A supplier to the builders of injection moulding presses needs a five-axis take-out robot that they can bolt onto their own machines. It stands on top of the press's fixed platen. One arm reaches down into the open mould for the moulding, and a second takes the runner. Both carry their load out sideways: the moulding is set down on a conveyor, level or upright, and the runner is dropped. The arms must move independently, because moulding and runner leave the mould at different places.

The robot works day and night in a warm shop, inside the press's interlocked fence. The press may close only when the robot reports the mould area free. No arm may drop when power fails. It is a middle-priced product: cost matters, but a stopped press costs the user more. Press builders fit it in an afternoon, so it should arrive as one unit that a crane can lift.

| Need | Target or limit |
|---|---|
| Yearly volume | 200 |
| Vertical stroke, each arm | 900 mm |
| Sideways travel | at least 1250 mm |
| Travel along the press axis, each arm | at least 450 mm |
| Load, moulding arm | 6 kg with its gripping tool, centre of gravity up to 100 mm from the turning axis |
| Load, runner arm | 0.5 kg |
| Speed, both horizontal directions | at least 1.5 m/s |
| Speed, vertical, at the tool | at least 2.5 m/s |
| Turn of the moulding | 90°, upright to level |
| Space, arms raised | 2600 x 1800 x 1350 mm high |
| Mass | at most 240 kg |
| Room on the platen | 370 x 230 mm; four M16 on 290 x 164 mm |
| Supply | 220 V single phase, 25 A; air at 5 bar |
| Press interface | EUROMAP 67 |
| Surroundings | up to 40 °C, dust and oil mist |

---

The moulding arm sets the sizes. It lifts 6 kg through 900 mm at 2.5 m/s or more, from a machine that may stand only 1350 mm above the platen and is held by four bolts 290 x 164 mm apart. The runner arm carries little, but has the same stroke.

**900 mm of drop under a low roof**

Raised, the arm's lower end must stay about 320 mm above the platen, so that the wrist below it clears the platen's top. A one-piece arm would then leave 1350 - 320 - 900 = 130 mm for its guides, less than two 69 mm guide blocks need end to end. I use two stages of 450 mm each. The machine is then 1190 mm high, and the middle stage's guide blocks stand 218 mm apart.

The motor stays on the carriage, since motor and gearbox weigh 5 kg that the stage need not lift. An open toothed belt is anchored at both ends of the middle stage and wrapped round the motor's pulley by two rollers. A second belt loop runs on the middle stage, with one run clamped to the carriage and the other to the final stage, which therefore moves twice as far. A second motor for the lower stage would add weight and cables where they hurt most.

I allow 8 kg for the middle stage and 12 kg for the final stage with its load. Holding them takes 9.81 x (8 + 2 x 12) = 314 N at the drive belt. A 750 W motor (2.39 N m) with a 5:1 gearbox and a 30-tooth pulley gives 2.39 x 5 x 0.95 / 0.0239 = 475 N continuously, and 1424 N at its peak. A 400 W motor would give 253 N, less than the weight. The runner arm could live with it, but the same drive lets both arms share pulley, bridge and rollers. At 3000 rpm the stage runs at 1.5 m/s and the tool at 3 m/s.

At peak torque, leaving out the rotor, the tool accelerates at 2 x (1424 - 314) / (8 + 4 x 12) = 40 m/s², and the doubling belt pulls 12 x (40 + 9.8) = 0.6 kN. Steel-corded 5M belt bears 95 N per mm of width. So 30 mm on the drive bears 2850 N, twice its pull, and 15 mm on the loop bears 1425 N; the preload, still to be worked out, takes part of both reserves. The long pulley has an outer bearing in a bridge, so that the belt pulls between bearings and not on a free shaft end.

**A long overhang on a small foot**

Both arms hang from one crosswise beam, each on its own carriage with its own belt and 400 W motor. Separate beams would give each arm its travel without regard to the other, but would double the heaviest moving piece. On the shared rails each arm has 510 mm, provided that the other makes way.

The beam is steel box, 80 x 120 x 6 mm, with one rail on top and one on its side. With both arms far out (31 kg at 842 mm from the root, 24.5 kg at 724 mm) its tip bends by 0.15 mm, taking I = 4.4 million mm⁴ and leaving out its own weight, the windows and the joints.

The arms, beam and drives weigh about 118 kg with their loads and travel 1400 mm sideways. On a plain column above the foot, the traverse beam would hang out 1170 mm to the carriage's middle. I run a welded gusset out to 845 mm, which leaves 490 mm; bending goes with the cube, so the free end alone is about 14 times stiffer, though the gusset's own give takes back part of that. With the carriage and both arms far out, the moment on the foot is about 2 kN m along the traverse beam and 0.65 kN m across it, or 2000 / 0.29 / 2 + 650 / 0.164 / 2 = 5.4 kN on the worst M16 before any acceleration.

The traverse beam is 200 x 100 x 8 mm steel. Its two size 25 rails lie 144 mm apart. The arms' overhang twists them with roughly 650 N m, or 650 / 0.144 = 4.5 kN on the front pair of blocks, plus 0.6 kN as its half of the weight, before any acceleration. Most of this falls on the one block under the crosswise beam's root, hence the long heavy-load type. An aluminium box of the same section would save some 40 kg, but is a third as stiff in bending and twist. I drew it in steel and paid in mass, more than the brief allows.

The traverse motor is again 750 W, with a 36-tooth pulley: 396 N continuous, 1187 N peak, or 10 m/s². Unladen, 112 kg reflects to 37 kg cm² at the motor, 18 times its 2.0 kg cm² rotor. A 400 W rotor would face 56 times. The crosswise motors, without load, face 25 x 0.0286² / 25 = 8.2 kg cm², 12 times their rotor, and about 15 times with 6 kg. All horizontal axes run at 1.8 m/s.

**Turning the moulding and gripping the runner**

The moulding needs only two positions, so a compact air cylinder turns it through a link and crank, with adjustable stop screws at both ends. A servo would add a sixth drive and its cables. The load makes 6 x 9.81 x 0.1 = 5.9 N m. A 40 mm cylinder with a 16 mm rod gives 0.5 x 1056 x 0.0232 = 12 N m at its weakest, with the tool level, and 15 N m with it upright. This also limits the lift: with the full load I hold it to 1.5 g upright and, with some reserve, 0.7 g level, far below what the motor could do. The upright limit takes 5.9 x 2.5 = 14.7 N m, with no reserve, and must come down to about 1 g, which still allows 3 m/s. The runner gripper is bought; its shank is clamped in a short post, so that height and angle can be set.

**Making two hundred a year**

Pedestal, beams and carriage are laser-cut plate and sawn tube in S235, welded, stress-relieved, and only then machined on their mating faces and rail seats. Castings would need large patterns and thicker walls, and mass is already short. The arm stages are different: 400 of each a year is over 300 m of profile, so 6063 extrusions, hollow where hoses or a belt tensioner go, are worth their dies. Carriage plates, wrist and clamps are milled from 6061. Covers are bent sheet. The beam's end cap is ABS, moulded in a simple aluminium tool. Motors, gearboxes, rails, belts, chains, valves and electrics are bought, except for two circuit boards.

The cabinet hangs on the beam's near end, where it balances part of the overhang. Cables run inside the beam and through three kinds of energy chain; hoses go down inside the final stages. Two fans with filter grilles cool the cabinet. Arm-up switches sense the final stages themselves, so a broken doubling belt cannot report a clear mould.

Each arm is built on its carriage at the bench and slid onto the crosswise rails, the runner arm first. The outer stop, the return rollers and the crosswise belts follow, then chains, covers and cabinet. The traverse belt is tensioned by two screws at the far post, the crosswise belts under the nose cover, the doubling belts from the arms' top plates, and the vertical drive belts from the bottom ones. Three M12 seats take eyebolts for the crane.

**What it meets, and what it does not**

- Volume: the processes suit 200 a year. Cost: not costed, which must be done before release.
- Vertical stroke: met, 2 x 450 = 900 mm.
- Sideways travel: met, 1400 mm.
- Travel along the press axis: met at 510 mm each, but never independently over the whole range. I ask the buyer whether any mould needs the runner arm farther out than the moulding arm, or less than about 100 mm behind it, which only separate beams would allow.
- Loads of 6 and 0.5 kg: met on continuous drive force, with the lift held to the wrist's limits; heating over a real cycle and the gripper's hold on the runner are to be tested.
- Speeds: met at 1.8 m/s in both horizontal directions. Vertically met at 3 m/s with the tool upright; with a full load carried level, ramps of 0.7 g where the load bears down and 1.5 g where it lightens reach √(2 x 0.9 x 9.81 x 0.7 x 1.5 / 2.2) = 2.9 m/s within 900 mm, at 5.9 x 1.7 = 10 of the wrist's 12 N m. Equal ramps of 0.7 g would top out just under 2.5 m/s.
- Turn: met, 90° with 12 N m against 5.9 N m.
- Space: met, about 2350 x 1600 x 1190 mm.
- Mass: **missed**. My weight list comes to about 275 kg against 240 kg. The traverse beam alone is about 61 kg, and is the first place to look. It must become an aluminium box, which gives 275 - 40 = 235 kg; whether a third of the stiffness is enough, and whether 8 mm of aluminium holds the threads of rails, stop posts, eyebolts and the pedestal's screws, has to be worked out, and only 5 kg are left for a deeper section and the additions below. My list may be off by more than that, so the first machine must be weighed.
- Room on the platen: met, 330 x 200 mm on the given bolts.
- Supply: not shown for 25 A. I estimate 23 A with all motors at their rating, before the control's share; the current over a real cycle has to be worked out. Air at 5 bar is enough for the wrist.
- Press interface: a EUROMAP 67 socket is fitted; the signals are to be tested on a press. "Mould area free" hangs on single switches and relays, so what a stuck one does must be worked out first.
- Surroundings: cabinet temperature at 40 °C is to be tested, and so is how well the fans' filters and outflow keep dust and oil mist out, since the air leaves by open slots in the floor.
- Power failure: spring-applied brakes hold both vertical motors; the moulding arm's must bear 314 x 0.0239 / 5 = 1.5 N m, a rating that the parts list doesn't state yet, and their holding is to be tested.
- One unit for the crane: not shown. The eyebolts have only 8 and 6 mm of thread in the tubes' walls; their hold, and the centre of gravity between them, have to be worked out. Fitting in an afternoon is to be tried.
- Work by day and night: the life of guides, belts and chains has to be worked out.

Four weak spots remain. The end buffers take a slow overrun, not a crash: at full speed the traverse carries 0.5 x 118 x 1.8² = 190 J. Both horizontal axes need shock absorbers instead, sized for full speed and the motor's push, and between the two arms for both speeds and both motors; they may take some of the spare travel. Over a stroke of 50 mm the traverse motor adds 1187 x 0.05 = 59 J, and the carriage's travel ends 34 mm from the far post, so posts, travel and switch dogs have to be laid out anew. The arms' end pads are too small as well: at full speed a vertical axis carries 0.5 x (8 x 1.5² + 12 x 3²) = 63 J, most of it through the doubling belt, so these stops need a new design. If a doubling belt breaks with the arm raised, the final stage falls 466 mm onto its catch pad, and 55 J pass through a bracket on two M5 screws; this must be proved. If a drive belt breaks, the brake no longer holds that arm, and only what preload leaves of the belt's twofold reserve guards against it. Each carriage must get a spring-applied, air-released latch that holds the raised final stage, and so keeps both stages up whichever belt breaks. Its bolt, its seat in the final stage and its place between the arms have to be worked out, and so has its air, since all five valves are taken. And the horizontal drives need careful tuning at 12 to 19 times their rotors' inertia with full load.

The model that follows still lacks the latches, the shock absorbers, the arms' new end stops and the aluminium beam. I won't release it without them.

design.py (build123d, millimetres) builds the pieces and their assembly, and ends with product, the parts list, where each made piece names the folder of its shop programs. Its other words: bodies: what moves as one, the first standing still; joins: how the copies of a body hold; joints: a tree, each at 0 in the pose drawn; loops: pins that close a linkage; couples: gears, screws, belts and cables; cables: drawn only; order: each copy with the way it comes from, and how far; show: about six seconds of the product at work; stands: false if it is held, hung or bolted down; mounted: what a wall, door or bench holds; edge: stands at a table's edge; part_of: the larger machine; carries: the load of its use; yearly: how many are made in a year; spec: the ratings, loads, sizes and flows of such a product; drives: what moves each axis; tools: tool points with their payload. Part 1 of 5:

FILE: design.py
"""Five-axis servo take-out robot for injection moulding presses, with two telescopic arms of 900 mm stroke.

x runs along the traverse beam, away from the cabinet; the crosswise beam points to -y; z = 0 is the press's platen.
The two arms mirror each other: v is the distance from an arm's middle toward its own motor.
"""
import math
from collections import defaultdict, namedtuple
from contextlib import contextmanager

from build123d import *


X, Y, Z = Vector(1, 0, 0), Vector(0, 1, 0), Vector(0, 0, 1)
ORIGIN = Vector(0, 0, 0)
CUT = Mode.SUBTRACT


def both(half, middle=0):
    return [middle - half, middle + half]


def row(first, pitch, count):
    return [first + k * pitch for k in range(count)]


def grid(xs, ys, zs):
    """Every point of a pattern; each coordinate is a number or a list."""
    xs, ys, zs = (v if isinstance(v, (list, tuple)) else [v] for v in (xs, ys, zs))
    return [Vector(x, y, z) for x in xs for y in ys for z in zs]


def moved(points, by):
    return [p + by for p in points]


# ---------------------------------------------------------------- standards
PITCH = {3: 0.5, 4: 0.7, 5: 0.8, 6: 1, 8: 1.25, 10: 1.5, 12: 1.75, 16: 2}
CLEARANCE = {3: 3.4, 4: 4.5, 5: 5.5, 6: 6.6, 8: 9, 10: 11, 12: 13.5, 16: 18}
COUNTERBORE = {4: 7.5, 5: 9.5, 6: 11, 8: 14.5}
CAP_HEAD = {3: (5.5, 2.5), 4: (7, 3), 5: (8.5, 4), 6: (10, 5), 8: (13, 6), 10: (16, 8), 12: (18, 10), 16: (24, 14)}  # ISO 4762
BUTTON_HEAD = {3: (5.7, 1.65, 2), 4: (7.6, 2.2, 2.5), 5: (9.5, 2.75, 3)}  # ISO 7380
NUT = {4: (7, 3.2), 5: (8, 2.7), 6: (10, 3)}  # ISO 4032; M5 and M6 are ISO 4035
# Cap screws are class 12.9; in the walls of tubes and in aluminium they get two thirds of their full torque.
# Idler pins, pulley screws, the clevis and all screws on moving links go in with thread locker.
LEAD_IN = 0.5
TIGHT = 0.01  # interference of the ring that turns under its load; shoulders and clips hold the rings along their axis
SLIP = 0.015  # play of the ring that stands
THIN, TRAY_T, THICK = 1.5, 2, 3  # sheet for covers, trays and guards
PLATE = 15
ALLOY_BEND = 1.5  # inside radius of thick 5052 sheet, in thicknesses

Bearing = namedtuple("Bearing", "bore ring outside width")
B6002, B6001, B6900, B6800 = Bearing(15, 20.5, 32, 9), Bearing(12, 17.1, 28, 8), Bearing(10, 13.8, 22, 6), Bearing(10, 12.9, 19, 5)

Guide = namedtuple("Guide", "rail_w rail_h screw sunk height skirt width length steel pattern across")
HG25 = Guide(23, 22, 6, 9, 36, 5.5, 48, 104.6, 78.6, 50, 35)  # long heavy-load blocks, for the 4.2 kN under the crosswise beam's root
EG20 = Guide(20, 15.5, 5, 8.5, 28, 6, 42, 69, 48, 32, 32)
EG15 = Guide(15, 12.5, 4, 5.3, 24, 4.5, 34, 57, 40, 26, 26)
RAIL_PITCH, RAIL_END, SEAT = 60, 20, 1  # a rail lies in a milled seat this deep
BLOCK_SUNK = 5.5

Servo = namedtuple("Servo", "flange pilot circle shaft screw box out_pilot out_circle out_shaft out_length key rated peak")
S750 = Servo(80, 70, 90, 19, 6, 74, 60, 70, 20, 40, 6, 2.39, 7.16)
S400 = Servo(60, 50, 70, 14, 5, 60, 40, 52, 14, 35, 5, 1.27, 3.82)
MOTOR_LENGTH = {"Traverse": 100, "Crosswise": 88, "Vertical": 128}
GEAR_RATIO, MOTOR_RPM, EFFICIENCY = 5, 3000, 0.95
SHOULDER, KEY_AT, KEY_LENGTH, PLUG = 4, 20, 25, 16  # along a gearbox's shaft; height of a motor's plugs

# HTD 5M belts
TOOTH_PITCH, TOOTH_HEIGHT, TOOTH_W, BACKING, PITCH_LINE = 5, 2.1, 3.05, 1.6, 0.57
GROOVE, GROOVE_DEPTH, FLANK_ANGLE, TIP_ROUND = 3.2, 2.2, 6, 0.48  # ISO 13050, profile H5M
WIDE_BELT, CROSS_BELT, DOUBLING_BELT = 30, 20, 15
SQUEEZE = 0.2  # a clamp stands this far off its seat when it first bears on the belt
FLAT_TEETH, LIFT_TEETH, DOUBLING_TEETH = 36, 30, 28  # wheels of the horizontal axes, the vertical axes and the telescopes
LONG_PULLEY, SHORT_PULLEY, PULLEY_HUB = 60, 31.5, 7.5
CHEEK_T, CHEEK_H, SPIGOT_L, BEAD = 1, 3, 1.5, 0.4  # a toothed wheel's flange, and the spigot whose edge is rolled over it


def pitch_radius(teeth):
    return teeth * TOOTH_PITCH / 2 / math.pi


def tip_radius(teeth):
    return round(pitch_radius(teeth) - PITCH_LINE, 2)


Idler = namedtuple("Idler", "name teeth radius belt width collar bearing stud reach")  # stud, reach: its pin's thread, and that thread's length
WRAP = Idler("Wrap", 0, 20, WIDE_BELT, 35, 14, B6001, 12, PLATE - 1)  # runs on the belt's back, and bears 2.5 kN at the motor's peak torque
DOUBLING = Idler("Doubling", DOUBLING_TEETH, tip_radius(DOUBLING_TEETH), DOUBLING_BELT, 19, 7, B6900, 8, 22)
RETURN = Idler("Return", FLAT_TEETH, tip_radius(FLAT_TEETH), CROSS_BELT, 24, 7, B6900, 8, 24)
PIN_COLLAR, PIN_FLATS = 26, 24
RIM, WRAP_SPAN = 2.5, 26  # roller flange; half the distance of two wrap rollers
BELT_OFFSET = WRAP.collar + WRAP.width / 2
# A bridge on the two wrap pins and two posts carries a bearing beyond each long pulley, so that the belt pulls between bearings
BRIDGE_T, BRIDGE_BOSS, BRIDGE_SUNK, BRIDGE_POST_D, BRIDGE_POSTS = 10, 2, 4, 16, grid(both(30), 26, 0)
BRIDGE_Z = WRAP.collar + WRAP.width + BRIDGE_BOSS
STUB_IN, STUB_COLLAR, STUB_COLLAR_D = 22, 2.5, 25
ANCHOR_L, ANCHOR_W, ANCHOR_T, TAKE_UP = 36, 52, 14, 10
ANCHOR_GROOVES = row(7.5, TOOTH_PITCH, 6)
ANCHOR_SCREWS = grid([8, 28], both(21.5), 0)
TENSION_SPAN, TENSION_DEPTH = 10, 8  # two tension screws, this far under the belt
CLAMP_T = 7
BUFFER_D, TRAVERSE_BUFFER_D, BUFFER_L = 22, 30, 30
DOG_H, SWITCH_T = 17.5, 8

Link = namedtuple("Link", "name pitch width height bend")  # bend: hinges in half a turn
TRAVERSE_LINK, CROSS_LINK, ARM_LINK = Link("Traverse", 46, 80, 34, 5), Link("Crosswise", 33, 64, 34, 8), Link("Arm", 40, 44, 26, 6)
LINK_WALL, LINK_PAD, LINK_SCREWS = 3, 3, 8


def chain_rise(link):
    return link.pitch / math.tan(math.pi / 2 / link.bend)


def chain_foot(link):
    return link.height / 2 + LINK_PAD


TRAVERSE_RANGE = [-150, 1250]
CROSS_RANGE = {"sub": [-50, 460], "main": [-80, 430]}
STAGE_STROKE = 450  # each of an arm's two stages: the tool moves 900
FLIP_RANGE, JAW_ANGLE, SPRUE_ANGLE = 90, 18, 5  # the jaws' faces are parallel this far from shut, on a 7 mm sprue

# ---------------------------------------------------------------- pedestal and traverse beam
FOOT_L, FOOT_W, FOOT_T = 330, 200, 17
FOOT_BOLTS = grid(both(145), both(82), FOOT_T)
FOOT_FIXTURE = grid(both(130), both(36), FOOT_T)  # hold the foot while it is faced
PEDESTAL_W, PEDESTAL_H, SIDE_T, STRIP_T, FLANGE_T = 120, 259, 8, 4, 13
BACK_LINE = [(-203, PEDESTAL_H), (-161, 133, 400), (-161, 0)]
BELLY_LINE = [(161, 0), (161, 58, 45), (845, 207, 36), (845, PEDESTAL_H)]
GUSSET_WINDOW = [(340, 201, 8), (340, 160, 8), (455, 185, 6), (455, 201, 6)]
FLANGE_X = [-212, 848]
FLANGE_BOLTS = grid(row(-180, 247, 5), both(80), 0)
FLANGE_DOWELS, FLANGE_WINDOWS, VENT_W = grid([-140, 768], 80, 0), row(-56, 247, 4), 76
BEAM_W, BEAM_H, BEAM_WALL, BEAM_R = 200, 100, 8, 12
BEAM_START, BEAM_END, BEAM_SLANT = -300, 1566, 17
BEAM_SEAT, BEAM_SKIM = 2, 1  # milled under the rails, and off the underside
BEAM_Z = FOOT_T + PEDESTAL_H + FLANGE_T - BEAM_SKIM + BEAM_H / 2
BEAM_TOP = BEAM_Z + BEAM_H / 2
CAP_L, CAP_R, CAP_WALL, CAP_LAP, CAP_PLAY, CAP_DRAFT = 84, 26, 2.5, 18, 1.8, 1
CAP_DROP = 0.85  # its screws draw it down onto the tube, and the play lies underneath
CAP_SCREWS = grid(7, both(45), BEAM_H / 2)
TRAVERSE_RAIL, TRAVERSE_RAIL_X, GAUGE = 1780, -230, 144
POST_L, POST_W, POST_H = 45, 70, 50
POST_X = [-236, 1504]  # the inner faces of the two stop posts
POST_SCREWS, POST_BUFFER = grid(both(12.5, -POST_L / 2), both(24), 0), 38
FIXTURE_HOLES = grid(row(-60, 500, 4), 0, BEAM_H / 2)  # hold the beam while its seats are milled
POST_HOLES = [Vector(x + way * p.X, p.Y, BEAM_H / 2) for x, way in zip(POST_X, (1, -1)) for p in POST_SCREWS]
DOG_Y, DOG_X = -36, [-150, -10, 1090, 1230]  # the inner two check the speed 170 mm before a buffer; the outer two mark the ends
ZONE_Y, ZONE_X, ZONE_SCREWS = 36, [590, 1260], grid(row(615, 310, 3), 24, 0)  # where the arms are clear of the mould
EYE_SEATS, CROSS_EYE_SEAT = grid([-85, 900], -37, BEAM_H / 2), Vector(-18, -800)  # for three DIN 580 M12 eyebolts, taken out after hoisting
CABLE_WINDOW_X, TRUNK_LANES, TRUNK_LAYERS = [470, 562], row(-27.5, 11, 6), both(5)
ENTRY_AT, ENTRY_T, ENTRY_SCREWS = Vector(sum(CABLE_WINDOW_X) / 2, BEAM_W / 2, 0), 8, grid(both(56), 0, both(18))
REGULATOR_X, REGULATOR_SCREWS = -240, grid(both(28), 0, 20)
CHAIN_Y, TRAY_W, TRAY_H, TRAY_X = 165, 116, 46, [660, 1520]
BRACKET_X, BRACKET_W, BRACKET_T = row(720, 370, 3), 70, 4
BRACKET_SCREWS, TRAY_SCREWS = grid(0, 0, [-28, 0]), both(47, CHAIN_Y)

# ---------------------------------------------------------------- traverse carriage; heights from the top of its base
BASE_X, BASE_Y, BASE_T, BLOCK_SEAT, BASE_SUNK = [-48, 220], [-106, 270], 20, 6, 6
BLOCK_SEATS_Y = [BASE_Y[0], (HG25.width - GAUGE) / 2], both(HG25.width / 2 + 3, GAUGE / 2)
BASE_Z = BEAM_TOP - BEAM_SEAT + HG25.height - BLOCK_SEAT + BASE_T
CROSS_Z = 430  # the crosswise beam's underside
TRAY_Z = BASE_Z - BASE_T - 2 * chain_foot(TRAVERSE_LINK) - chain_rise(TRAVERSE_LINK)
TRAVERSE_BLOCKS = grid([-12, 185], both(GAUGE / 2), 0)
DRIVE_X, DRIVE_Z, DRIVE_W, EAR_H = 115, 44, 88, 20
EAR_SCREWS = grid(both(61), PLATE / 2, EAR_H - DRIVE_Z)
TRAVERSE_WRAP = BASE_Z + DRIVE_Z - (BEAM_TOP + ANCHOR_T + BACKING + WRAP.radius)
TRAVERSE_SWITCHES, CHAIN_END_X, CABLE_HOLE_X = grid(-10, [DOG_Y, ZONE_Y], -BASE_T), 94, [20, 64]
UPRIGHT_Y, UPRIGHT_T, UPRIGHT_Z = -100, 18, [-5, 150]  # its rear face; heights from the crosswise beam's underside
WEB_T, WEB_PAD, WEB_KNEE, WEB_END = 12, 2, -4, 96  # the web runs on over the rear rail
CROSS_MOTOR_Y, CROSS_BELT_Z = -46, {"main": 40, "sub": 113}
HOOD_Y, HOOD_Z, HOOD_R = [-20, 278], [-20, 249], 20
HOOD_NOTCH_Y, HOOD_NOTCH_Z, HOOD_SLIT_L, HOOD_SLIT_Z = 80, 151, 90, [-7, -5]
STAND_Y, STAND_W, STAND_H, STAND_FOOT, STAND_T = 177, 154, 194, 26, 5  # the brackets in the rear cover
STAND_FEET, STAND_SCREWS = grid(17, both(60), STAND_T), grid(0, both(50), 55)
BASE_FEET = [Vector(x + way * p.X, STAND_Y + p.Y) for x, way in zip(BASE_X, (1, -1)) for p in STAND_FEET]
JUNCTION_BOARD, RELAY_BOARD, BOARD_T, BOARD_EDGE, TERMINAL_TOP = (110, 70), (130, 72), 1.6, 5, 8
SWITCHES = ["traverse limit", "traverse zone", *(f"{arm} {what}" for arm in ("sub", "main") for what in ("crosswise", "vertical", "tool"))]
JUNCTION_TERMINALS = {"trunk": Vector(-25, 25), "valves": Vector(22, 27), **dict(zip(SWITCHES, grid(row(-33, 22, 4), [-25, -3], 0)))}
RELAY_TERMINALS = {"supply": Vector(-47, 29), "switches": Vector(-5, 29), "control": Vector(30, 29),
                   "main brake": Vector(-44, -29), "sub brake": Vector(-22, -29), "press": Vector(26, -29)}
JUNCTION_Z, VALVE_EAR, VALVE_SCREWS = 139, 7.5, grid(STAND_T, both(62), 134)

# ---------------------------------------------------------------- crosswise beam; from the middle of its root's lower edge
CROSS_W, CROSS_H, CROSS_WALL, CROSS_R, CROSS_L = 80, 120, 6, 9, 1044
ROOT_T, TIP_T = 18, 14
CROSS_AT = Vector(-4, UPRIGHT_Y - UPRIGHT_T - ROOT_T, CROSS_Z)
ROOT_SCREWS, ROOT_DOWELS = grid(both(16), 0, [24, 96]), grid(0, 0, [45, 75])
CROSS_RAIL, CROSS_RAIL_Y, TOP_RAIL_X, SIDE_RAIL_Z = 1000, -29, 18, 40
WINDOW_Y, WINDOW_L, WINDOW_LEAN, WINDOW_Z = row(-506, -201, 3), 61, 12, [35, 62]
SHELF_W, SHELF_LIP, SHELF_Y = 77, 22, [-1024, -4]  # the chain tray on the beam's side
SHELF_SCREWS = grid(-CROSS_W / 2, row(-69, -301, 4), 69)
DUCT_Y, DUCT_Z, DUCT_LIP = [-459, -4], 47, 31
DUCT_SCREWS = grid(-CROSS_W / 2, row(-45, -200, 3), 37)
BUFFER_X, BUFFER_Z = -18, 135
STOP_Y, STOP_L, STOP_W, STOP_H = [-94, -966], 42, 24, 25
STOP_SCREWS = grid([-21, -34], 0, 0)
CROSS_DOG_Y, CROSS_DOG_Z = [-84, -972], 104
CARRIER_L, CARRIER_H, CARRIER_FACE = 44, 50, 34.5
CARRIER_Y = -CROSS_L - TIP_T - CARRIER_L / 2
CROSS_CENTRES = CROSS_MOTOR_Y - CROSS_AT.Y - CARRIER_Y
CARRIER_SCREWS, JACK_X, JACK_L = grid(-22, 0, [-14, 1]), -3, 50
GUIDEWAY_X, GUIDEWAY_H, RETURN_SLIDE_L, RETURN_TRAVEL = [-12, 22.5], 32, 16, 5
NOSE_SCREW, CHIN_SCREW = Vector(-CROSS_W / 2, -11, -18), Vector(25, -TIP_T / 2, -0.5)
NOSE_Y, NOSE_CHEEK = -1030, -92
NOSE_LINE = [(0, 146), (-156, 146, 20), (-117, -2, 20), (0, -2)]

# ---------------------------------------------------------------- arm carriages; from the plate's outer face, at motor height
ARM_Y, SIDE = {"sub": -400, "main": -548}, {"sub": 1, "main": -1}
PLATE_X = CROSS_AT.X + CROSS_W / 2 - SEAT + EG20.height + PLATE
MOTOR_Z, MOTOR_V = 618, 132
PLATE_V, TONGUE_V, PLATE_Z = [-32, 176], 88, [-253, -183, 38, 54]
LIFT_BLOCKS = grid(0, 0, [-216, 2])
SIDE_BLOCKS = grid(0, [2, 134], CROSS_Z + SIDE_RAIL_Z - MOTOR_Z)
SADDLE_Z = CROSS_Z + CROSS_H - SEAT + EG20.height - MOTOR_Z
SADDLE_V, SADDLE_L, SADDLE_W, SADDLE_LIP = 26.5, 117, 97, 23
SADDLE_BLOCKS = grid(CROSS_AT.X + TOP_RAIL_X - PLATE_X + PLATE, both(35), 0)
SADDLE_SCREWS = grid(0, row(-44, 44, 3), PLATE / 2)
SADDLE_BUFFER = Vector(CROSS_AT.X + BUFFER_X - PLATE_X + PLATE, -SADDLE_L / 2, CROSS_Z + BUFFER_Z - MOTOR_Z - SADDLE_Z)
JAW_V, JAW_L, JAW_W, JAW_T, JAW_BLOCK_T, JAW_GROOVE = 138, 62, 30, 6, 10, 6
JAW_SCREWS, JAW_BLOCK_SCREWS = grid(-5.5, row(-22, 22, 3), 0), grid(0, both(11), BACKING + JAW_BLOCK_T / 2)
BELT_V = 71.4  # the drive belt's tooth land
LIFT_WRAP = MOTOR_V - (BELT_V + BACKING + WRAP.radius)
GRIP_L, GRIP_W, GRIP_T, GRIP_Z = 40, 30, 10, -68  # the doubling belt's clamps
GRIP_SCREWS = grid(0, both(10.5), both(12.5))
CROSS_SWITCH = Vector(-PLATE, 130, CROSS_Z + CROSS_DOG_Z - MOTOR_Z)
SENSE_Z, SENSE_V, SENSE_T, SENSE_H = {"sub": -104, "main": -150}, -38, 4, 30  # the brackets of the arm-up switches, which pass each other
SENSE_SCREWS, SENSE_DROP = grid(-PLATE / 2, 0, both(9)), 14
PAD_D, PAD_L, PAD_AT, PAD_GAPS = 20, 30, Vector(13, 32), [2, 1]  # the gaps lie above and below the stroke
PAD_BLOCK_W, PAD_BLOCK_L, PAD_BLOCK_SCREWS = 18, 60, grid(16, 0, [-51, -35])
GUARD_X, GUARD_V, GUARD_H = 73, 98, 106
GUARD_SCREWS = grid(-PLATE / 2, PLATE_V[1], both(40))
FLOOR_SCREWS = grid(-PLATE / 2, [110, 160], PLATE_Z[3])
FLOOR_X, FLOOR_V, FLOOR_LIP, FLOOR_T = [-206.5, 177], [100, 185], 29, 6
FLOOR_LIP_SCREWS, FLOOR_END_SCREW = grid([-35, 150], FLOOR_V[1], 20), Vector(FLOOR_X[0], 140, 20)
FLOOR_EDGE_SCREWS, COVER_H = grid([-95, -22], FLOOR_V[0], FLOOR_T / 2), 70
LEAD_HOLES, GROMMET_D = grid(-60, [163, 108], 0), 9  # for the switches' leads
CHAIN_X, CHAIN_END_V = -83, 153
SHELF_Z = MOTOR_Z + PLATE_Z[3] + FLOOR_T - chain_rise(CROSS_LINK) - CROSS_Z
CROSS_LINKS = {"sub": (10, 2), "main": (10, 8)}  # links before and after the bend
TRAVERSE_LINKS, ARM_LINKS = (4, 18), (6, 15)
CHAIN_START_Y = {arm: ARM_Y[arm] + SIDE[arm] * (CHAIN_END_V + (after - before) * CROSS_LINK.pitch) for arm, (before, after) in CROSS_LINKS.items()}
CHAIN_START_X = CHAIN_END_X + (TRAVERSE_LINKS[1] - TRAVERSE_LINKS[0]) * TRAVERSE_LINK.pitch

# ---------------------------------------------------------------- middle stage; from the lower end of its rail face
MID_X, MID_Z, MID_L = PLATE_X + EG20.height, 352, 810
MID_W, MID_D, MID_BOX, MID_SIDE, MID_FRONT, MID_BACK = 72, 40, 26, 10, 8, 6
MID_RAIL, MID_RAIL_Z = 760, 4
MID_ENDS = grid([7, 33], both(31), 0)
INNER_BLOCKS = grid(MID_BOX, 0, [34, 160])
DOUBLING_X, DOUBLING_Z = 14, [80, 730]
SLIDE_W, SLIDE_D, SLIDE_Z, SLIDE_TRAVEL = 11.2, 14, [-20, 56], 4  # tensions the doubling belt from inside the stage
SLIDE_AT = Vector(DOUBLING_X, MID_W / 2 - MID_SIDE - SLIDE_D / 2)
DOUBLING_V = MID_W / 2 + DOUBLING.collar + DOUBLING.width / 2
END_T, END_X, END_V, END_TAB = 12, [-18, 64], 90, -26
BELT_X = BELT_OFFSET - EG20.height
STRIKER_W, STRIKER_H, STRIKER_L = 40, 43, 44
STRIKER_SCREWS = grid(-10, both(11), 0)
SHIELD_X, SHIELD_RETURN, SHIELD_T, SHIELD_SCREW_X = [43, 100], 40, 2, 54
SLOT_X, SLOT_PITCH, SLOT_L, SLOT_W = 73, 15, 32, 4

# ---------------------------------------------------------------- final stage, wrist and gripper; from the middle of its lower end
FINAL_W, FINAL_L, FINAL_Z, FINAL_WALL = 40, 752, 320, 6.5
FINAL_X = MID_X + MID_BOX + EG15.height + FINAL_W / 2
FINAL_RAIL, FINAL_RAIL_Z = 700, 4
FINAL_ENDS = grid(both(14), both(14), 0)
TOW_Z, TOW_T, TOW_L, TOW_SCREWS = 697, 8, 25, both(10)
CATCH_AT, CATCH_GAP = Vector(51, DOUBLING_V), 16
CATCH_L = FINAL_Z + TOW_Z - GRIP_L // 2 - STAGE_STROKE - CATCH_GAP - PAD_L - MID_Z
TARGETS = {arm: Vector(0, -SIDE[arm] * FINAL_W / 2, MOTOR_Z + z - SENSE_DROP - FINAL_Z) for arm, z in SENSE_Z.items()}  # screw heads that the arm-up switches sense
HOSE_HOLE_Z, HOSE_HOLE_D = 32, 18
HANGER_X = FINAL_X + FINAL_W / 2 + 2 * chain_foot(ARM_LINK) + chain_rise(ARM_LINK) - PLATE_X
HANGER_W, HANGER_H, ARM_CHAIN_Z = 60, 60, 652
HOSE_GROMMET_D, HOSE_GROMMET_AT, HOSE_LEAN = 22, X * (HANGER_X - 22), 15  # the hoses slant through it into the chain
ARM_CHAIN_TOP = ARM_CHAIN_Z + (ARM_LINKS[1] - ARM_LINKS[0]) * ARM_LINK.pitch - FINAL_Z
WRIST_W, WRIST_Y, ARM_FLANGE_T = 84, [-23, 56], 14
WRIST_SCREWS = grid(both(34), [-11, 41], 0)
PIVOT_Z, BODY_W, CHEEK, BODY_FRONT, BODY_WEB = -193, 44, 8, -15, 13.5
BODY_H = -PIVOT_Z - ARM_FLANGE_T - PLATE
BODY_SCREWS = grid(both(12), BODY_FRONT + BODY_WEB / 2, 0)
CYLINDER_Y, CYLINDER_W, CYLINDER_L, CYLINDER_BORE, ROD_D = 25, 52, 88, 40, 16
PISTON_T, SPARE_STROKE = 11, 1  # the stop screws end the swing before the piston meets either cover
CYLINDER_SCREWS = grid(both(20), both(20, CYLINDER_Y), 0)
CRANK, LINK_L, LINK_T, LINK_PIN, CLEVIS_W, CLEVIS_H = 24, 30, 8, 6, 18, 20
CLEVIS_Z = math.sqrt(LINK_L**2 - (CYLINDER_Y - CRANK) ** 2) - CRANK
BLOCK_W, BLOCK_FACE = 27.6, -19
LINK_SLOT, BLOCK_SLOT_Y, CLEVIS_SLOT_Z, FORK_TOP = LINK_T + 0.2, 14, 9, 38
TOOL_W, TOOL_H, TOOL_T = 48, 62, 8
TOOL_SCREWS, TOOL_HOLES = grid(both(8), 0, row(-15, 15, 3)), grid(both(18), 0, row(-15, 15, 3))
FLIP_STOPS, UPRIGHT_STOPS = grid(both(18), 0, -26), grid(both(18), 0, 26)
STOP_LEDGE = 7
AIR_Z, AIR_PORTS, AIR_SCREWS = 131, row(26, 13, 3), both(15, -2)
HOLDER_H, HOLDER_Y, STALK_AT = 38, [-20, 30], Vector(-8, 12, 0)
STALK_W, STALK_D, STALK_L, SHANK_D = 36, 30, 80, 16
STALK_ENDS, STALK_SET = grid(both(13), both(10), 0), [8, 22]
GRIPPER_L, JAW_PIVOT, GRIPPER_PORT = 63, Vector(8, 0, -57), Vector(17, 0, -12)

# ---------------------------------------------------------------- cabinet; from the middle of its underside
CABINET_W, CABINET_D, CABINET_H, CABINET_R, CABINET_LIP = 380, 450, 484, 30, 42
MOUNT_T, MOUNT_W, MOUNT_H, WALL_T = 10, 280, 200, 4
CABINET_AT = Vector(BEAM_START - MOUNT_T - CABINET_W / 2, 5, 90)
INSIDE_X = [-CABINET_W / 2 + THIN, CABINET_W / 2 - WALL_T]
MOUNT_SCREWS, MOUNT_WINDOW = grid(0, both(122), both(80)), (140, 60)
FANS, FAN_SCREWS, GRILLE_W, GRILLE_T = grid(0, both(129), 332), grid(0, both(52.5), both(52.5)), 125, 9
LAMP_AT, LAMP_SCREWS = Vector(-155, -93, 0), grid(both(16), both(16), 0)
CLIP_SCREW, CLIP_EYE = Vector(0, 215, 440), Vector(4, -11)  # a clip inside holds the lamp's cable
DOOR_T, DOOR_GAP = 15, 1.5
LATCH_AT, LATCH_GRIP, LATCH_SCREWS = Vector(-130, 0, 210), DOOR_T + THICK, grid(0, 0, [-14, 66])
KEEPER_W, KEEPER_H, KEEPER_AT, KEEPER_SCREWS = 22, 80, Vector(0, DOOR_T - CABINET_D / 2, LATCH_AT.Z), grid(0, 14, both(20))
DOOR_BUFFERS = grid(14, 0, both(32))
HINGE_AT, HINGE_Z, HINGE_L = Vector(CABINET_W / 2 + 4, -CABINET_D / 2 - 1, 0), [103, 379], 25
HINGE_SCREWS = grid(0, 12, [-19, -7])
BACKPLATE_X, BACKPLATE_Z, BACKPLATE_T, BACKPLATE_OFF = [-162, 172], [50, 435], 4, 10
BACKPLATE_SCREWS = grid([-154, 164], 0, [58, 240])
SERVO_DRIVES, DRIVE_SCREWS = grid(row(-119, 62, 5), 0, 340), grid(0, 0, both(86))
HAT_Z, HAT_L, HAT_SCREWS = 190, 320, grid(both(152), 0, 0)  # EN 60715 top-hat rail 35 x 7.5
CONTROLLER_AT, CONTROLLER_SCREWS, RELAY_BOARD_AT = Vector(-62, 0, 94), grid(both(76), 0, 0), Vector(92, 0, 94)
EARTH_SCREWS = grid(row(-138, 69, 5), -188, 0)
EARTH_AT = {"wall": Vector(0, -150, 70), "beam": Vector(0, -118, 0), "backplate": Vector(-140, 0, 150), "door": Vector(150, THIN, 150)}
LUG_T, LUG_BARREL, BOSS_H = 2, Vector(7, 0, 12), 6
FILTER_AT, RESISTOR_AT, UNIT_SCREWS = Vector(90, 90, 0), Vector(-90, 0, 0), grid(both(35), 0, 0)
GLAND_AT, PENDANT_AT, PRESS_AT = Vector(0, 40, 70), Vector(0, 120, 125), Vector(0, 145, 62)  # the plugs stand clear of the pedestal
PENDANT_SCREWS, MAINS_D = grid(0, both(14), both(14)), 12
PRESS_FLANGE, PRESS_CUT_OUT, PRESS_SCREWS = (102, 56), (74, 48), grid(0, both(46), both(21))  # bulkhead housing of size 32A


# ================================================================ features
def along(plane, at):
    """A base plane moved to that coordinate on its own axis, and the direction of that axis."""
    way = Vector(*(abs(c) for c in plane.z_dir))
    return Plane(way * at, plane.x_dir, plane.z_dir), way


def outline(corners):
    """A closed wire through (u, v) corners; a third number rounds that corner."""
    points, ends = [Vector(*c[:2]) for c in corners], []
    edges = []
    for k, here in enumerate(points):
        radius = corners[k][2] if len(corners[k]) > 2 else 0
        if not radius:
            ends.append((here, here))
            continue
        back, on = (points[k - 1] - here).normalized(), (points[(k + 1) % len(points)] - here).normalized()
        half = math.radians(back.get_angle(on)) / 2
        start, end = (here + way * (radius / math.tan(half)) for way in (back, on))
        edges.append(Edge.make_three_point_arc(start, here + (back + on).normalized() * (radius / math.sin(half) - radius), end))
        ends.append((start, end))
    edges += [Edge.make_line(a[1], b[0]) for a, b in zip(ends, ends[1:] + ends[:1]) if (a[1] - b[0]).length > 1e-6]
    return Wire(edges)


def oblong(us, vs, radius=0):
    return [(us[0], vs[0], radius), (us[1], vs[0], radius), (us[1], vs[1], radius), (us[0], vs[1], radius)]


def prism(plane, corners, span, mode=Mode.ADD):
    """Sketch an outline on a base plane, and extrude it over a span of the third axis."""
    start, way = along(plane, min(span))
    with BuildSketch(start) as sketch:
        add(Face(outline(corners)))
    extrude(sketch.sketch, max(span) - min(span), dir=way, mode=mode)


def slab(xs, ys, zs, radius=0, mode=Mode.ADD):
    prism(Plane.XY, oblong(xs, ys, radius), zs, mode)


def beside(line, by):
    """The open line that runs to the left of the given one, with its radii."""
    points, out = [Vector(*c[:2]) for c in line], []
    ways = [(b - a).normalized() for a, b in zip(points, points[1:])]
    for corner, here, into, on in zip(line, points, ways[:1] + ways, ways + ways[-1:]):
        there = here + Z.cross(into + on) * (by / (1 + into.dot(on)))
        out.append((there.X, there.Y, corner[2] - math.copysign(by, into.cross(on).Z)) if len(corner) > 2 else (there.X, there.Y))
    return out


def folded(plane, line, thickness, span):
    """Bent sheet, lying to the left of the line. A bend without a radius has one thickness inside."""
    points, line = [Vector(*c[:2]) for c in line], list(line)
    for k in range(1, len(line) - 1):
        if len(line[k]) == 2:
            left = (points[k] - points[k - 1]).cross(points[k + 1] - points[k]).Z > 0
            line[k] = (*line[k], thickness * (2 if left else 1))
    prism(plane, line + beside(line, thickness)[::-1], span)


def turned(profile, mode=Mode.ADD):
    """Revolve (radius, z) corners about z."""
    with BuildSketch(Plane.XZ) as sketch:
        add(Face(outline(profile)))
    revolve(sketch.sketch, Axis.Z, mode=mode)


def rods(points, way, diameter, length, mode=Mode.ADD):
    with Locations([Plane(p + way * (length / 2), z_dir=way).location for p in points]):
        Cylinder(diameter / 2, length, mode=mode)


def drill(points, way, diameter, depth):
    rods(points, way, diameter, depth, CUT)


def clear(points, way, screw, depth, sunk=0):
    """Clearance holes, counterbored if the heads are sunk."""
    drill(points, way, CLEARANCE[screw], depth)
    if sunk:
        drill(points, way, COUNTERBORE[screw], sunk)


def slots(points, screw, travel, xs):
    """Clearance slots through a wall across x, which let a screw be set that far each way along y."""
    r = CLEARANCE[screw] / 2
    for p in points:
        prism(Plane.YZ, oblong(both(r + travel, p.Y), both(r, p.Z), r), xs, CUT)


def tap(points, way, screw, depth, blind=False):
    """Tapped holes at their major diameter; a blind one has its core hole two pitches deeper."""
    drill(points, way, screw, depth)
    if blind:
        drill(points, way, round(screw - PITCH[screw], 1), depth + 2 * PITCH[screw])


def seat(points, way, diameter, depth):
    """Reamed or bored holes with a lead-in."""
    drill(points, way, diameter, depth)
    with Locations([Plane(p + way * (LEAD_IN / 2), z_dir=way).location for p in points]):
        Cone(diameter / 2 + LEAD_IN, diameter / 2, LEAD_IN, mode=CUT)


def hexagon(flats, zs, mode=Mode.ADD):
    reach = flats / math.sqrt(3)
    prism(Plane.XY, [(reach * math.cos(k * math.pi / 3), reach * math.sin(k * math.pi / 3)) for k in range(6)], zs, mode)


def rail_holes(length, start=0, way=1):
    return row(start + way * RAIL_END, way * RAIL_PITCH, (length - 2 * RAIL_END) // RAIL_PITCH + 1)


def block_holes(blocks, guide, u, v):
    return [b + u * i + v * j for b in blocks for i in both(guide.pattern / 2) for j in both(guide.across / 2)]


def gearbox_holes(servo, middle, u, v):
    return [middle + way * r for way in (u, v) for r in both(servo.out_circle / 2)]


def motor_holes(servo, z):
    return grid(both(servo.circle / math.sqrt(8)), both(servo.circle / math.sqrt(8)), z)


def board_holes(size, u, v):
    return [u * i + v * j for i in both(size[0] / 2 - BOARD_EDGE) for j in both(size[1] / 2 - BOARD_EDGE)]


def chain_holes(link, start, way, across):
    """The two screws of a chain's end link."""
    return [start + way * (link.pitch / 2) + across * k for k in both(LINK_SCREWS)]


def belt_jaws(arm):
    """The height of the toothed face of a carriage's belt jaw, and the way it looks."""
    up = -SIDE[arm]
    return CROSS_Z + CROSS_BELT_Z[arm] - MOTOR_Z + up * RETURN.radius, up


def wrap_pins(height):
    """From the axis of their pulley."""
    return grid(both(WRAP_SPAN), -height, 0)


def ring(bore, outside, length):
    with BuildPart() as part:
        turned(oblong([bore / 2, outside / 2], [0, length]))
    return part.part


# ================================================================ pedestal and traverse beam
def make_foot_plate():
    with BuildPart() as foot:
        slab(both(FOOT_L / 2), both(FOOT_W / 2), [0, FOOT_T], 4)
        clear(FOOT_BOLTS, -Z, 16, FOOT_T)
        clear(FOOT_FIXTURE, -Z, 6, FOOT_T)
        slab(both(110), both(VENT_W / 2), [0, FOOT_T], 25, CUT)  # vents the weldment
    return foot.part


def make_pedestal_side():
    with BuildPart() as side:
        prism(Plane.XZ, BACK_LINE + BELLY_LINE, both(SIDE_T / 2))
        prism(Plane.XZ, GUSSET_WINDOW, both(SIDE_T / 2), CUT)
    return side.part


def make_pedestal_back():
    top, knee = (Vector(*c[:2]) for c in BACK_LINE[:2])
    way = (knee - top).normalized()
    start = top + way * (STRIP_T * way.X / -way.Y)  # its square-cut end stays under the flange
    with BuildPart() as back:
        folded(Plane.XZ, [(start.X, start.Y), *BACK_LINE[1:]], STRIP_T, both(PEDESTAL_W / 2 - SIDE_T))
    return back.part


def make_pedestal_belly():
    with BuildPart() as belly:
        folded(Plane.XZ, BELLY_LINE, STRIP_T, both(PEDESTAL_W / 2 - SIDE_T))
    return belly.part


def make_pedestal_flange():
    with BuildPart() as flange:
        slab(FLANGE_X, both(BEAM_W / 2), [0, FLANGE_T], 4)
        for x in FLANGE_WINDOWS:
            slab(both(100, x), both(VENT_W / 2), [0, FLANGE_T], 25, CUT)
        clear(FLANGE_BOLTS, Z, 8, FLANGE_T)
        seat(moved(FLANGE_DOWELS, Z * FLANGE_T), -Z, 8 - 2 * TIGHT, FLANGE_T)
    return flange.part


def make_traverse_beam():
    top, rear = BEAM_H / 2, BEAM_W / 2
    lean = BEAM_H * math.tan(math.radians(BEAM_SLANT))
    span = [BEAM_START, BEAM_END + lean]
    with BuildPart() as beam:
        prism(Plane.YZ, oblong(both(rear), both(top), BEAM_R), span)
        prism(Plane.YZ, oblong(both(rear - BEAM_WALL), both(top - BEAM_WALL), BEAM_R - BEAM_WALL), span, CUT)
        prism(Plane.XZ, [(BEAM_END - lean, -BEAM_H), (BEAM_END + 2 * lean, -BEAM_H), (BEAM_END + lean, BEAM_H)], both(rear), CUT)
        for y in both(GAUGE / 2):
            slab(span, both(HG25.rail_w / 2 + 0.2, y), [top - BEAM_SEAT, top], mode=CUT)
        slab(span, both(rear), [-top, BEAM_SKIM - top], mode=CUT)
        seat(moved(FLANGE_DOWELS, Z * (BEAM_SKIM - top)), Z, 8 + 2 * TIGHT, BEAM_WALL)
        tap(grid(rail_holes(TRAVERSE_RAIL, TRAVERSE_RAIL_X), both(GAUGE / 2), top), -Z, HG25.screw, BEAM_WALL)
        tap(EYE_SEATS, -Z, 12, BEAM_WALL)
        tap(moved(ZONE_SCREWS, Z * top), -Z, 4, BEAM_WALL)
        clear(FIXTURE_HOLES, -Z, 6, BEAM_H)
        tap(POST_HOLES, -Z, 8, BEAM_WALL)
        tap(grid(DOG_X, DOG_Y, top), -Z, 5, BEAM_WALL)
        tap(moved(CAP_SCREWS, X * BEAM_END), -Z, 4, BEAM_WALL)
        tap(moved(FLANGE_BOLTS, -Z * top), Z, 8, BEAM_WALL)
        tap([p + Vector(x, rear, 0) for x in BRACKET_X for p in BRACKET_SCREWS], -Y, 6, BEAM_WALL)
        tap(moved(REGULATOR_SCREWS, Vector(REGULATOR_X, rear, 0)), -Y, 6, BEAM_WALL)
        prism(Plane.XZ, oblong(CABLE_WINDOW_X, both(20), 12), [rear - BEAM_WALL, rear], CUT)
        tap(moved(ENTRY_SCREWS, ENTRY_AT), -Y, 5, BEAM_WALL)
    return beam.part


def make_cabinet_flange():
    with BuildPart() as flange:
        prism(Plane.YZ, oblong(both(MOUNT_W / 2), both(MOUNT_H / 2), 10), [-MOUNT_T, 0])
        prism(Plane.YZ, oblong(both(MOUNT_WINDOW[0] / 2), both(MOUNT_WINDOW[1] / 2), 15), [-MOUNT_T, 0], CUT)
        tap(MOUNT_SCREWS, -X, 8, MOUNT_T)
        tap([EARTH_AT["beam"]], -X, 4, MOUNT_T)
    return flange.part


CAP_MOUTH = Plane(-X * CAP_LAP, Y, X.rotate(Axis.Y, BEAM_SLANT))


def make_end_cap(drilled=True):
    """A moulded cup that slips over the beam's end."""
    grow, back = CAP_PLAY + CAP_WALL, 2 * CAP_LAP
    with BuildPart() as cap:
        with BuildSketch(Plane.YZ.offset(-back)):
            Rectangle(BEAM_W + 2 * grow, BEAM_H + 2 * grow)
        extrude(amount=back + CAP_L, taper=CAP_DRAFT)
        fillet(cap.edges().filter_by(Axis.Y).group_by(Axis.X)[-1], CAP_R)
        fillet([e for e in cap.edges() if abs(e.center().Y) > BEAM_W / 2 - 1 and e.center().X > 1 - back], BEAM_R + CAP_WALL)
        offset(amount=-CAP_WALL, openings=cap.faces().sort_by(Axis.X)[0])
        split(bisect_by=CAP_MOUTH)
        if drilled:
            clear(CAP_SCREWS, Z, 4, grow)
    return cap.part


def make_stop_post():
    """Carries a buffer, and the screws that pull the traverse belt's anchor."""
    with BuildPart() as post:
        slab([-POST_L, 0], both(POST_W / 2), [0, POST_H], 3)
        clear(moved(POST_SCREWS, Z * POST_H), -Z, 8, POST_H, sunk=POST_H - 31)
        clear(grid(0, both(TENSION_SPAN), ANCHOR_T - TENSION_DEPTH), -X, 6, POST_L)
        tap([Z * POST_BUFFER], -X, 8, 13, blind=True)
    return post.part


def make_belt_anchor():
    with BuildPart() as anchor:
        slab([0, ANCHOR_L], both(ANCHOR_W / 2), [-ANCHOR_T, 0], 2)
        with BuildSketch():
            with Locations([(x, 0) for x in ANCHOR_GROOVES]):
                SlotCenterToCenter(WIDE_BELT, GROOVE, rotation=90)
        extrude(amount=-GROOVE_DEPTH, mode=CUT)
        tap(ANCHOR_SCREWS, -Z, 5, ANCHOR_T)
        tap(grid(0, both(TENSION_SPAN), -TENSION_DEPTH), X, 6, 20, blind=True)
    return anchor.part


def make_anchor_clamp():
    with BuildPart() as clamp:
        slab([0, ANCHOR_L], both(ANCHOR_W / 2), [0, CLAMP_T], 2)
        slab([0, ANCHOR_L], both(WIDE_BELT / 2 + 0.5), [0, BACKING - SQUEEZE], mode=CUT)
        clear(ANCHOR_SCREWS, Z, 5, CLAMP_T)
    return clamp.part


def make_switch_dog():
    with BuildPart() as dog:
        slab(both(15), both(6), [0, DOG_H], 2)
        clear([Z * DOG_H], -Z, 5, DOG_H, sunk=DOG_H - 8)
    return dog.part


def make_zone_strip():
    """The carriage's zone switch senses it wherever the arms are clear of the mould."""
    web = ZONE_Y - 4
    with BuildPart() as strip:
        folded(Plane.YZ, [(web - 13, 0), (web, 0), (web, DOG_H - THIN), (web + 12, DOG_H - THIN)], THIN, ZONE_X)
        clear(ZONE_SCREWS, Z, 4, THIN)
    return strip.part


def make_traverse_tray():
    left, right = both(TRAY_W / 2)
    with BuildPart() as tray:
        folded(Plane.YZ, [(left, TRAY_H), (left, -TRAY_T), (right, -TRAY_T), (right, TRAY_H)], TRAY_T, [0, TRAY_X[1] - TRAY_X[0]])
        clear(moved(grid(BRACKET_X, TRAY_SCREWS, 0), Vector(-TRAY_X[0], -CHAIN_Y, 0)), -Z, 4, TRAY_T)
        clear(chain_holes(TRAVERSE_LINK, X * (CHAIN_START_X - TRAY_X[0]), X, Y), -Z, 4, TRAY_T)
    return tray.part


def make_tray_bracket():
    under = TRAY_Z - TRAY_T - BRACKET_T - BEAM_Z
    with BuildPart() as bracket:
        folded(Plane.YZ, [(0, 12), (0, under), (CHAIN_Y + TRAY_W / 2 - BEAM_W / 2, under)], BRACKET_T, both(BRACKET_W / 2))
        clear(BRACKET_SCREWS, Y, 6, BRACKET_T)
        tap(moved(grid(0, TRAY_SCREWS, under), -Y * (BEAM_W / 2)), Z, 4, BRACKET_T)
    return bracket.part


# ================================================================ traverse carriage
def make_carriage_base():
    """The front blocks bear against the shoulder of their seat."""
    front, rear = BASE_Y[0], BELT_OFFSET + PLATE
    with BuildPart() as base:
        slab(BASE_X, BASE_Y, [-BASE_T, 0], 3)
        slab([BASE_X[0], CROSS_AT.X + CROSS_W / 2], [front, UPRIGHT_Y], [-BASE_T, 0], mode=CUT)  # locates the upright
        slab(both(DRIVE_W / 2 + 7, DRIVE_X), [-40, rear], [-BASE_T, 0], 3, CUT)
        slab(CABLE_HOLE_X, both(34, CHAIN_Y), [-BASE_T, 0], 8, CUT)
        slab([-5, 177], [212, 254], [-BASE_T, 0], 12, CUT)
        for ys in BLOCK_SEATS_Y:
            slab(BASE_X, ys, [-BASE_T, BLOCK_SEAT - BASE_T], mode=CUT)
        clear(block_holes(TRAVERSE_BLOCKS, HG25, X, Y), -Z, HG25.screw, BASE_T, sunk=BASE_SUNK)
        tap([Vector(DRIVE_X + p.X, BELT_OFFSET + p.Y) for p in EAR_SCREWS], -Z, 8, BASE_T)
        tap(BASE_FEET, -Z, 5, 10)
        drill(BASE_FEET, -Z, 5 - PITCH[5], BASE_T)
        tap(chain_holes(TRAVERSE_LINK, Vector(CHAIN_END_X, CHAIN_Y, -BASE_T), X, Y) + TRAVERSE_SWITCHES, Z, 4, 10, blind=True)
    return base.part


def make_carriage_upright():
    (left, right), (low, high) = both(CROSS_W / 2), UPRIGHT_Z
    with BuildPart() as upright:
        prism(Plane.XZ, [(left, low), (right, low), (right, high), (left, high, 20)], [0, UPRIGHT_T])
        clear(ROOT_SCREWS, Y, 12, UPRIGHT_T)
        seat(ROOT_DOWELS, Y, 8, UPRIGHT_T)
    return upright.part


def make_carriage_web():
    """Braces the upright, and carries both crosswise gearboxes on a milled pad."""
    drop, wall = CROSS_Z - BASE_Z, WEB_T - WEB_PAD
    middles, top = grid(-wall, CROSS_MOTOR_Y, [z + drop for z in CROSS_BELT_Z.values()]), UPRIGHT_Z[1] + drop
    with BuildPart() as web:
        prism(Plane.YZ, [(UPRIGHT_Y, 0), (WEB_END, 0), (WEB_END, 10), (WEB_KNEE, top, 10), (UPRIGHT_Y, top)], [-WEB_T, 0])
        slab([-WEB_T, -wall], both(S400.flange / 2 + 2, CROSS_MOTOR_Y), [0, top], mode=CUT)
        seat(middles, X, S400.out_pilot, wall)
        clear([p for m in middles for p in gearbox_holes(S400, m + X * wall, Y, Z)], -X, S400.screw, wall, sunk=5)
    return web.part


def make_drive_plate():
    """Hangs by its ears in the base's window, with its back against the window's edge."""
    half, ear, foot = DRIVE_W / 2, EAR_SCREWS[1].X + 9, -DRIVE_Z
    side = [(half, -TRAVERSE_WRAP - 14, 8), (half, foot, 5.5), (ear, foot), (ear, foot + EAR_H, 2), (half, foot + EAR_H, 5.5), (half, half, 8)]
    with BuildPart() as plate:
        prism(Plane.XZ, side + [(-x, *rest) for x, *rest in reversed(side)], [0, PLATE])
        seat([Y * PLATE], -Y, S750.out_pilot, PLATE)
        clear(gearbox_holes(S750, ORIGIN, X, Z), Y, S750.screw, PLATE)
        tap(grid(both(WRAP_SPAN), 0, -TRAVERSE_WRAP), Y, WRAP.stud, PLATE)
        tap([Vector(p.X, 0, p.Y) for p in BRIDGE_POSTS], Y, 6, PLATE)
        clear(EAR_SCREWS, -Z, 8, EAR_H)
    return plate.part


def make_cover_bracket():
    """Holds the rear cover; one carries the junction board, the other the valves."""
    with BuildPart() as bracket:
        folded(Plane.XZ, [(0, STAND_H), (0, 0, (ALLOY_BEND + 1) * STAND_T), (STAND_FOOT, 0)], STAND_T, both(STAND_W / 2))
        clear(STAND_FEET, -Z, 5, STAND_T)
        tap(STAND_SCREWS, X, 5, STAND_T)
        tap(VALVE_SCREWS, -X, 4, STAND_T)
        drill(moved(board_holes(JUNCTION_BOARD, Y, Z), Z * JUNCTION_Z), X, 4.2, STAND_T)
    return bracket.part


def make_rear_hood():
    front, rear = HOOD_Y
    with BuildPart() as hood:
        folded(Plane.YZ, [(rear, HOOD_Z[0]), (rear, HOOD_Z[1], HOOD_R), (front, HOOD_Z[1], HOOD_R), (front, HOOD_NOTCH_Z)], THIN, BASE_X)
    return hood.part


def make_hood_side():
    front, rear = HOOD_Y
    with BuildPart() as side:
        prism(Plane.YZ, [(rear, HOOD_Z[0]), (rear, HOOD_Z[1], HOOD_R), (front, HOOD_Z[1], HOOD_R), (front, HOOD_NOTCH_Z),
                         (HOOD_NOTCH_Y, HOOD_NOTCH_Z, 14), (HOOD_NOTCH_Y, HOOD_Z[0])], [0, THIN])
        prism(Plane.YZ, oblong(both(HG25.width / 2 + 2, GAUGE / 2), [-HG25.height, BLOCK_SEAT - BASE_T + 1], 2), [0, THIN], CUT)  # passes a guide block
        prism(Plane.YZ, oblong(both(HOOD_SLIT_L / 2, STAND_Y), HOOD_SLIT_Z, 1), [0, THIN], CUT)
        clear(moved(STAND_SCREWS, Y * STAND_Y), X, 5, THIN)
    return side.part


# ================================================================ crosswise beam
def make_crosswise_beam():
    half, span = CROSS_W / 2, [-CROSS_L, 0]
    holes, seat_half = rail_holes(CROSS_RAIL, CROSS_RAIL_Y, -1), EG20.rail_w / 2 + 0.2
    with BuildPart() as beam:
        prism(Plane.XZ, oblong(both(half), [0, CROSS_H], CROSS_R), span)
        prism(Plane.XZ, oblong(both(half - CROSS_WALL), [CROSS_WALL, CROSS_H - CROSS_WALL], CROSS_R - CROSS_WALL), span, CUT)
        slab(both(seat_half, TOP_RAIL_X), span, [CROSS_H - SEAT, CROSS_H], mode=CUT)
        slab([half - SEAT, half], span, both(seat_half, SIDE_RAIL_Z), mode=CUT)
        low, high = WINDOW_Z
        for y in WINDOW_Y:  # the corners keep the cutter's radius
            window = [(y, high, 3.2), (y - WINDOW_L, high, 3.2), (y - WINDOW_L - WINDOW_LEAN, low, 3.2), (y - WINDOW_LEAN, low, 3.2)]
            prism(Plane.YZ, window, [-half, CROSS_WALL - half], CUT)
        tap(grid(TOP_RAIL_X, holes, CROSS_H), -Z, EG20.screw, CROSS_WALL)
        tap(grid(half, holes, SIDE_RAIL_Z) + grid(half, CROSS_DOG_Y, CROSS_DOG_Z), -X, 5, CROSS_WALL)
        tap([Vector(BUFFER_X, y + way * p.X, CROSS_H) for y, way in zip(STOP_Y, (-1, 1)) for p in STOP_SCREWS], -Z, 5, CROSS_WALL)
        tap(SHELF_SCREWS + DUCT_SCREWS, X, 5, CROSS_WALL)
        tap([CROSS_EYE_SEAT + Z * CROSS_H], -Z, 12, CROSS_WALL)
    return beam.part

def make_root_plate():
    with BuildPart() as plate:
        prism(Plane.XZ, oblong(both(CROSS_W / 2), [0, CROSS_H], CROSS_R), [-ROOT_T, 0])
        tap(ROOT_SCREWS, -Y, 12, ROOT_T)
        seat(ROOT_DOWELS, -Y, 8 - 2 * TIGHT, ROOT_T)
    return plate.part


def make_tip_plate():
    with BuildPart() as plate:
        prism(Plane.XZ, oblong(both(CROSS_W / 2), [CHIN_SCREW.Z, CROSS_H + 2], 4), [-TIP_T, 0])
        tap([p + Z * z for z in CROSS_BELT_Z.values() for p in CARRIER_SCREWS], -Y, 6, TIP_T)
        tap([CHIN_SCREW], Z, 5, 11, blind=True)
    return plate.part


RETURN_SLOT = oblong(both(4.2 + RETURN_TRAVEL), both(4.2), 4.2)


def make_idler_carrier():
    """Screwed flat to the tip plate; it guides the slide that tensions a crosswise belt."""
    with BuildPart() as carrier:
        prism(Plane.XZ, oblong([-CROSS_W / 2, CARRIER_FACE], both(CARRIER_H / 2), 2), both(CARRIER_L / 2))
        prism(Plane.XZ, oblong(GUIDEWAY_X, both(GUIDEWAY_H / 2), 6.5), both(CARRIER_L / 2), CUT)
        prism(Plane.YZ, RETURN_SLOT, [GUIDEWAY_X[1], CARRIER_FACE], CUT)
        clear(moved(CARRIER_SCREWS, -Y * (CARRIER_L / 2)), Y, 6, CARRIER_L)
        tap([NOSE_SCREW], X, 5, 11, blind=True)
    return carrier.part


def make_return_slide():
    """A jack screw pushes it off the tip plate; the roller's pin then clamps it to the carrier's wall."""
    with BuildPart() as slide:
        prism(Plane.XZ, oblong([GUIDEWAY_X[0] + 0.3, GUIDEWAY_X[1]], both(GUIDEWAY_H / 2 - 0.15), 7), both(RETURN_SLIDE_L / 2))
        tap(grid(JACK_X, -RETURN_SLIDE_L / 2, 0), Y, 8, RETURN_SLIDE_L)
        tap([X * GUIDEWAY_X[1]], -X, RETURN.stud, 14, blind=True)
    return slide.part


def make_crosswise_stop():
    with BuildPart() as stop:
        slab([-STOP_L, 0], both(STOP_W / 2), [0, STOP_H], 1)
        clear(moved(STOP_SCREWS, Z * STOP_H), -Z, 5, STOP_H, sunk=STOP_H - 13)
        tap([Z * (BUFFER_Z - CROSS_H)], -X, 6, 12, blind=True)
    return stop.part


def make_nose_band():
    with BuildPart() as band:
        folded(Plane.YZ, NOSE_LINE, THIN, both(CROSS_W / 2))
        clear([CHIN_SCREW - Y * (CROSS_L + NOSE_Y)], -Z, 5, THIN)
    return band.part


def make_nose_side():
    with BuildPart() as side:
        prism(Plane.YZ, NOSE_LINE, [-CROSS_W / 2 - THIN, -CROSS_W / 2])
        clear([NOSE_SCREW + Vector(0, CARRIER_Y - NOSE_Y, z) for z in CROSS_BELT_Z.values()], -X, 5, THIN)
    return side.part


def make_nose_cheek():
    """Closes the nose ahead of the return rollers"""
    with BuildPart() as cheek:
        prism(Plane.YZ, NOSE_LINE, [CROSS_W / 2, CROSS_W / 2 + THIN])
        split(bisect_by=Plane.XZ.offset(-NOSE_CHEEK))
    return cheek.part
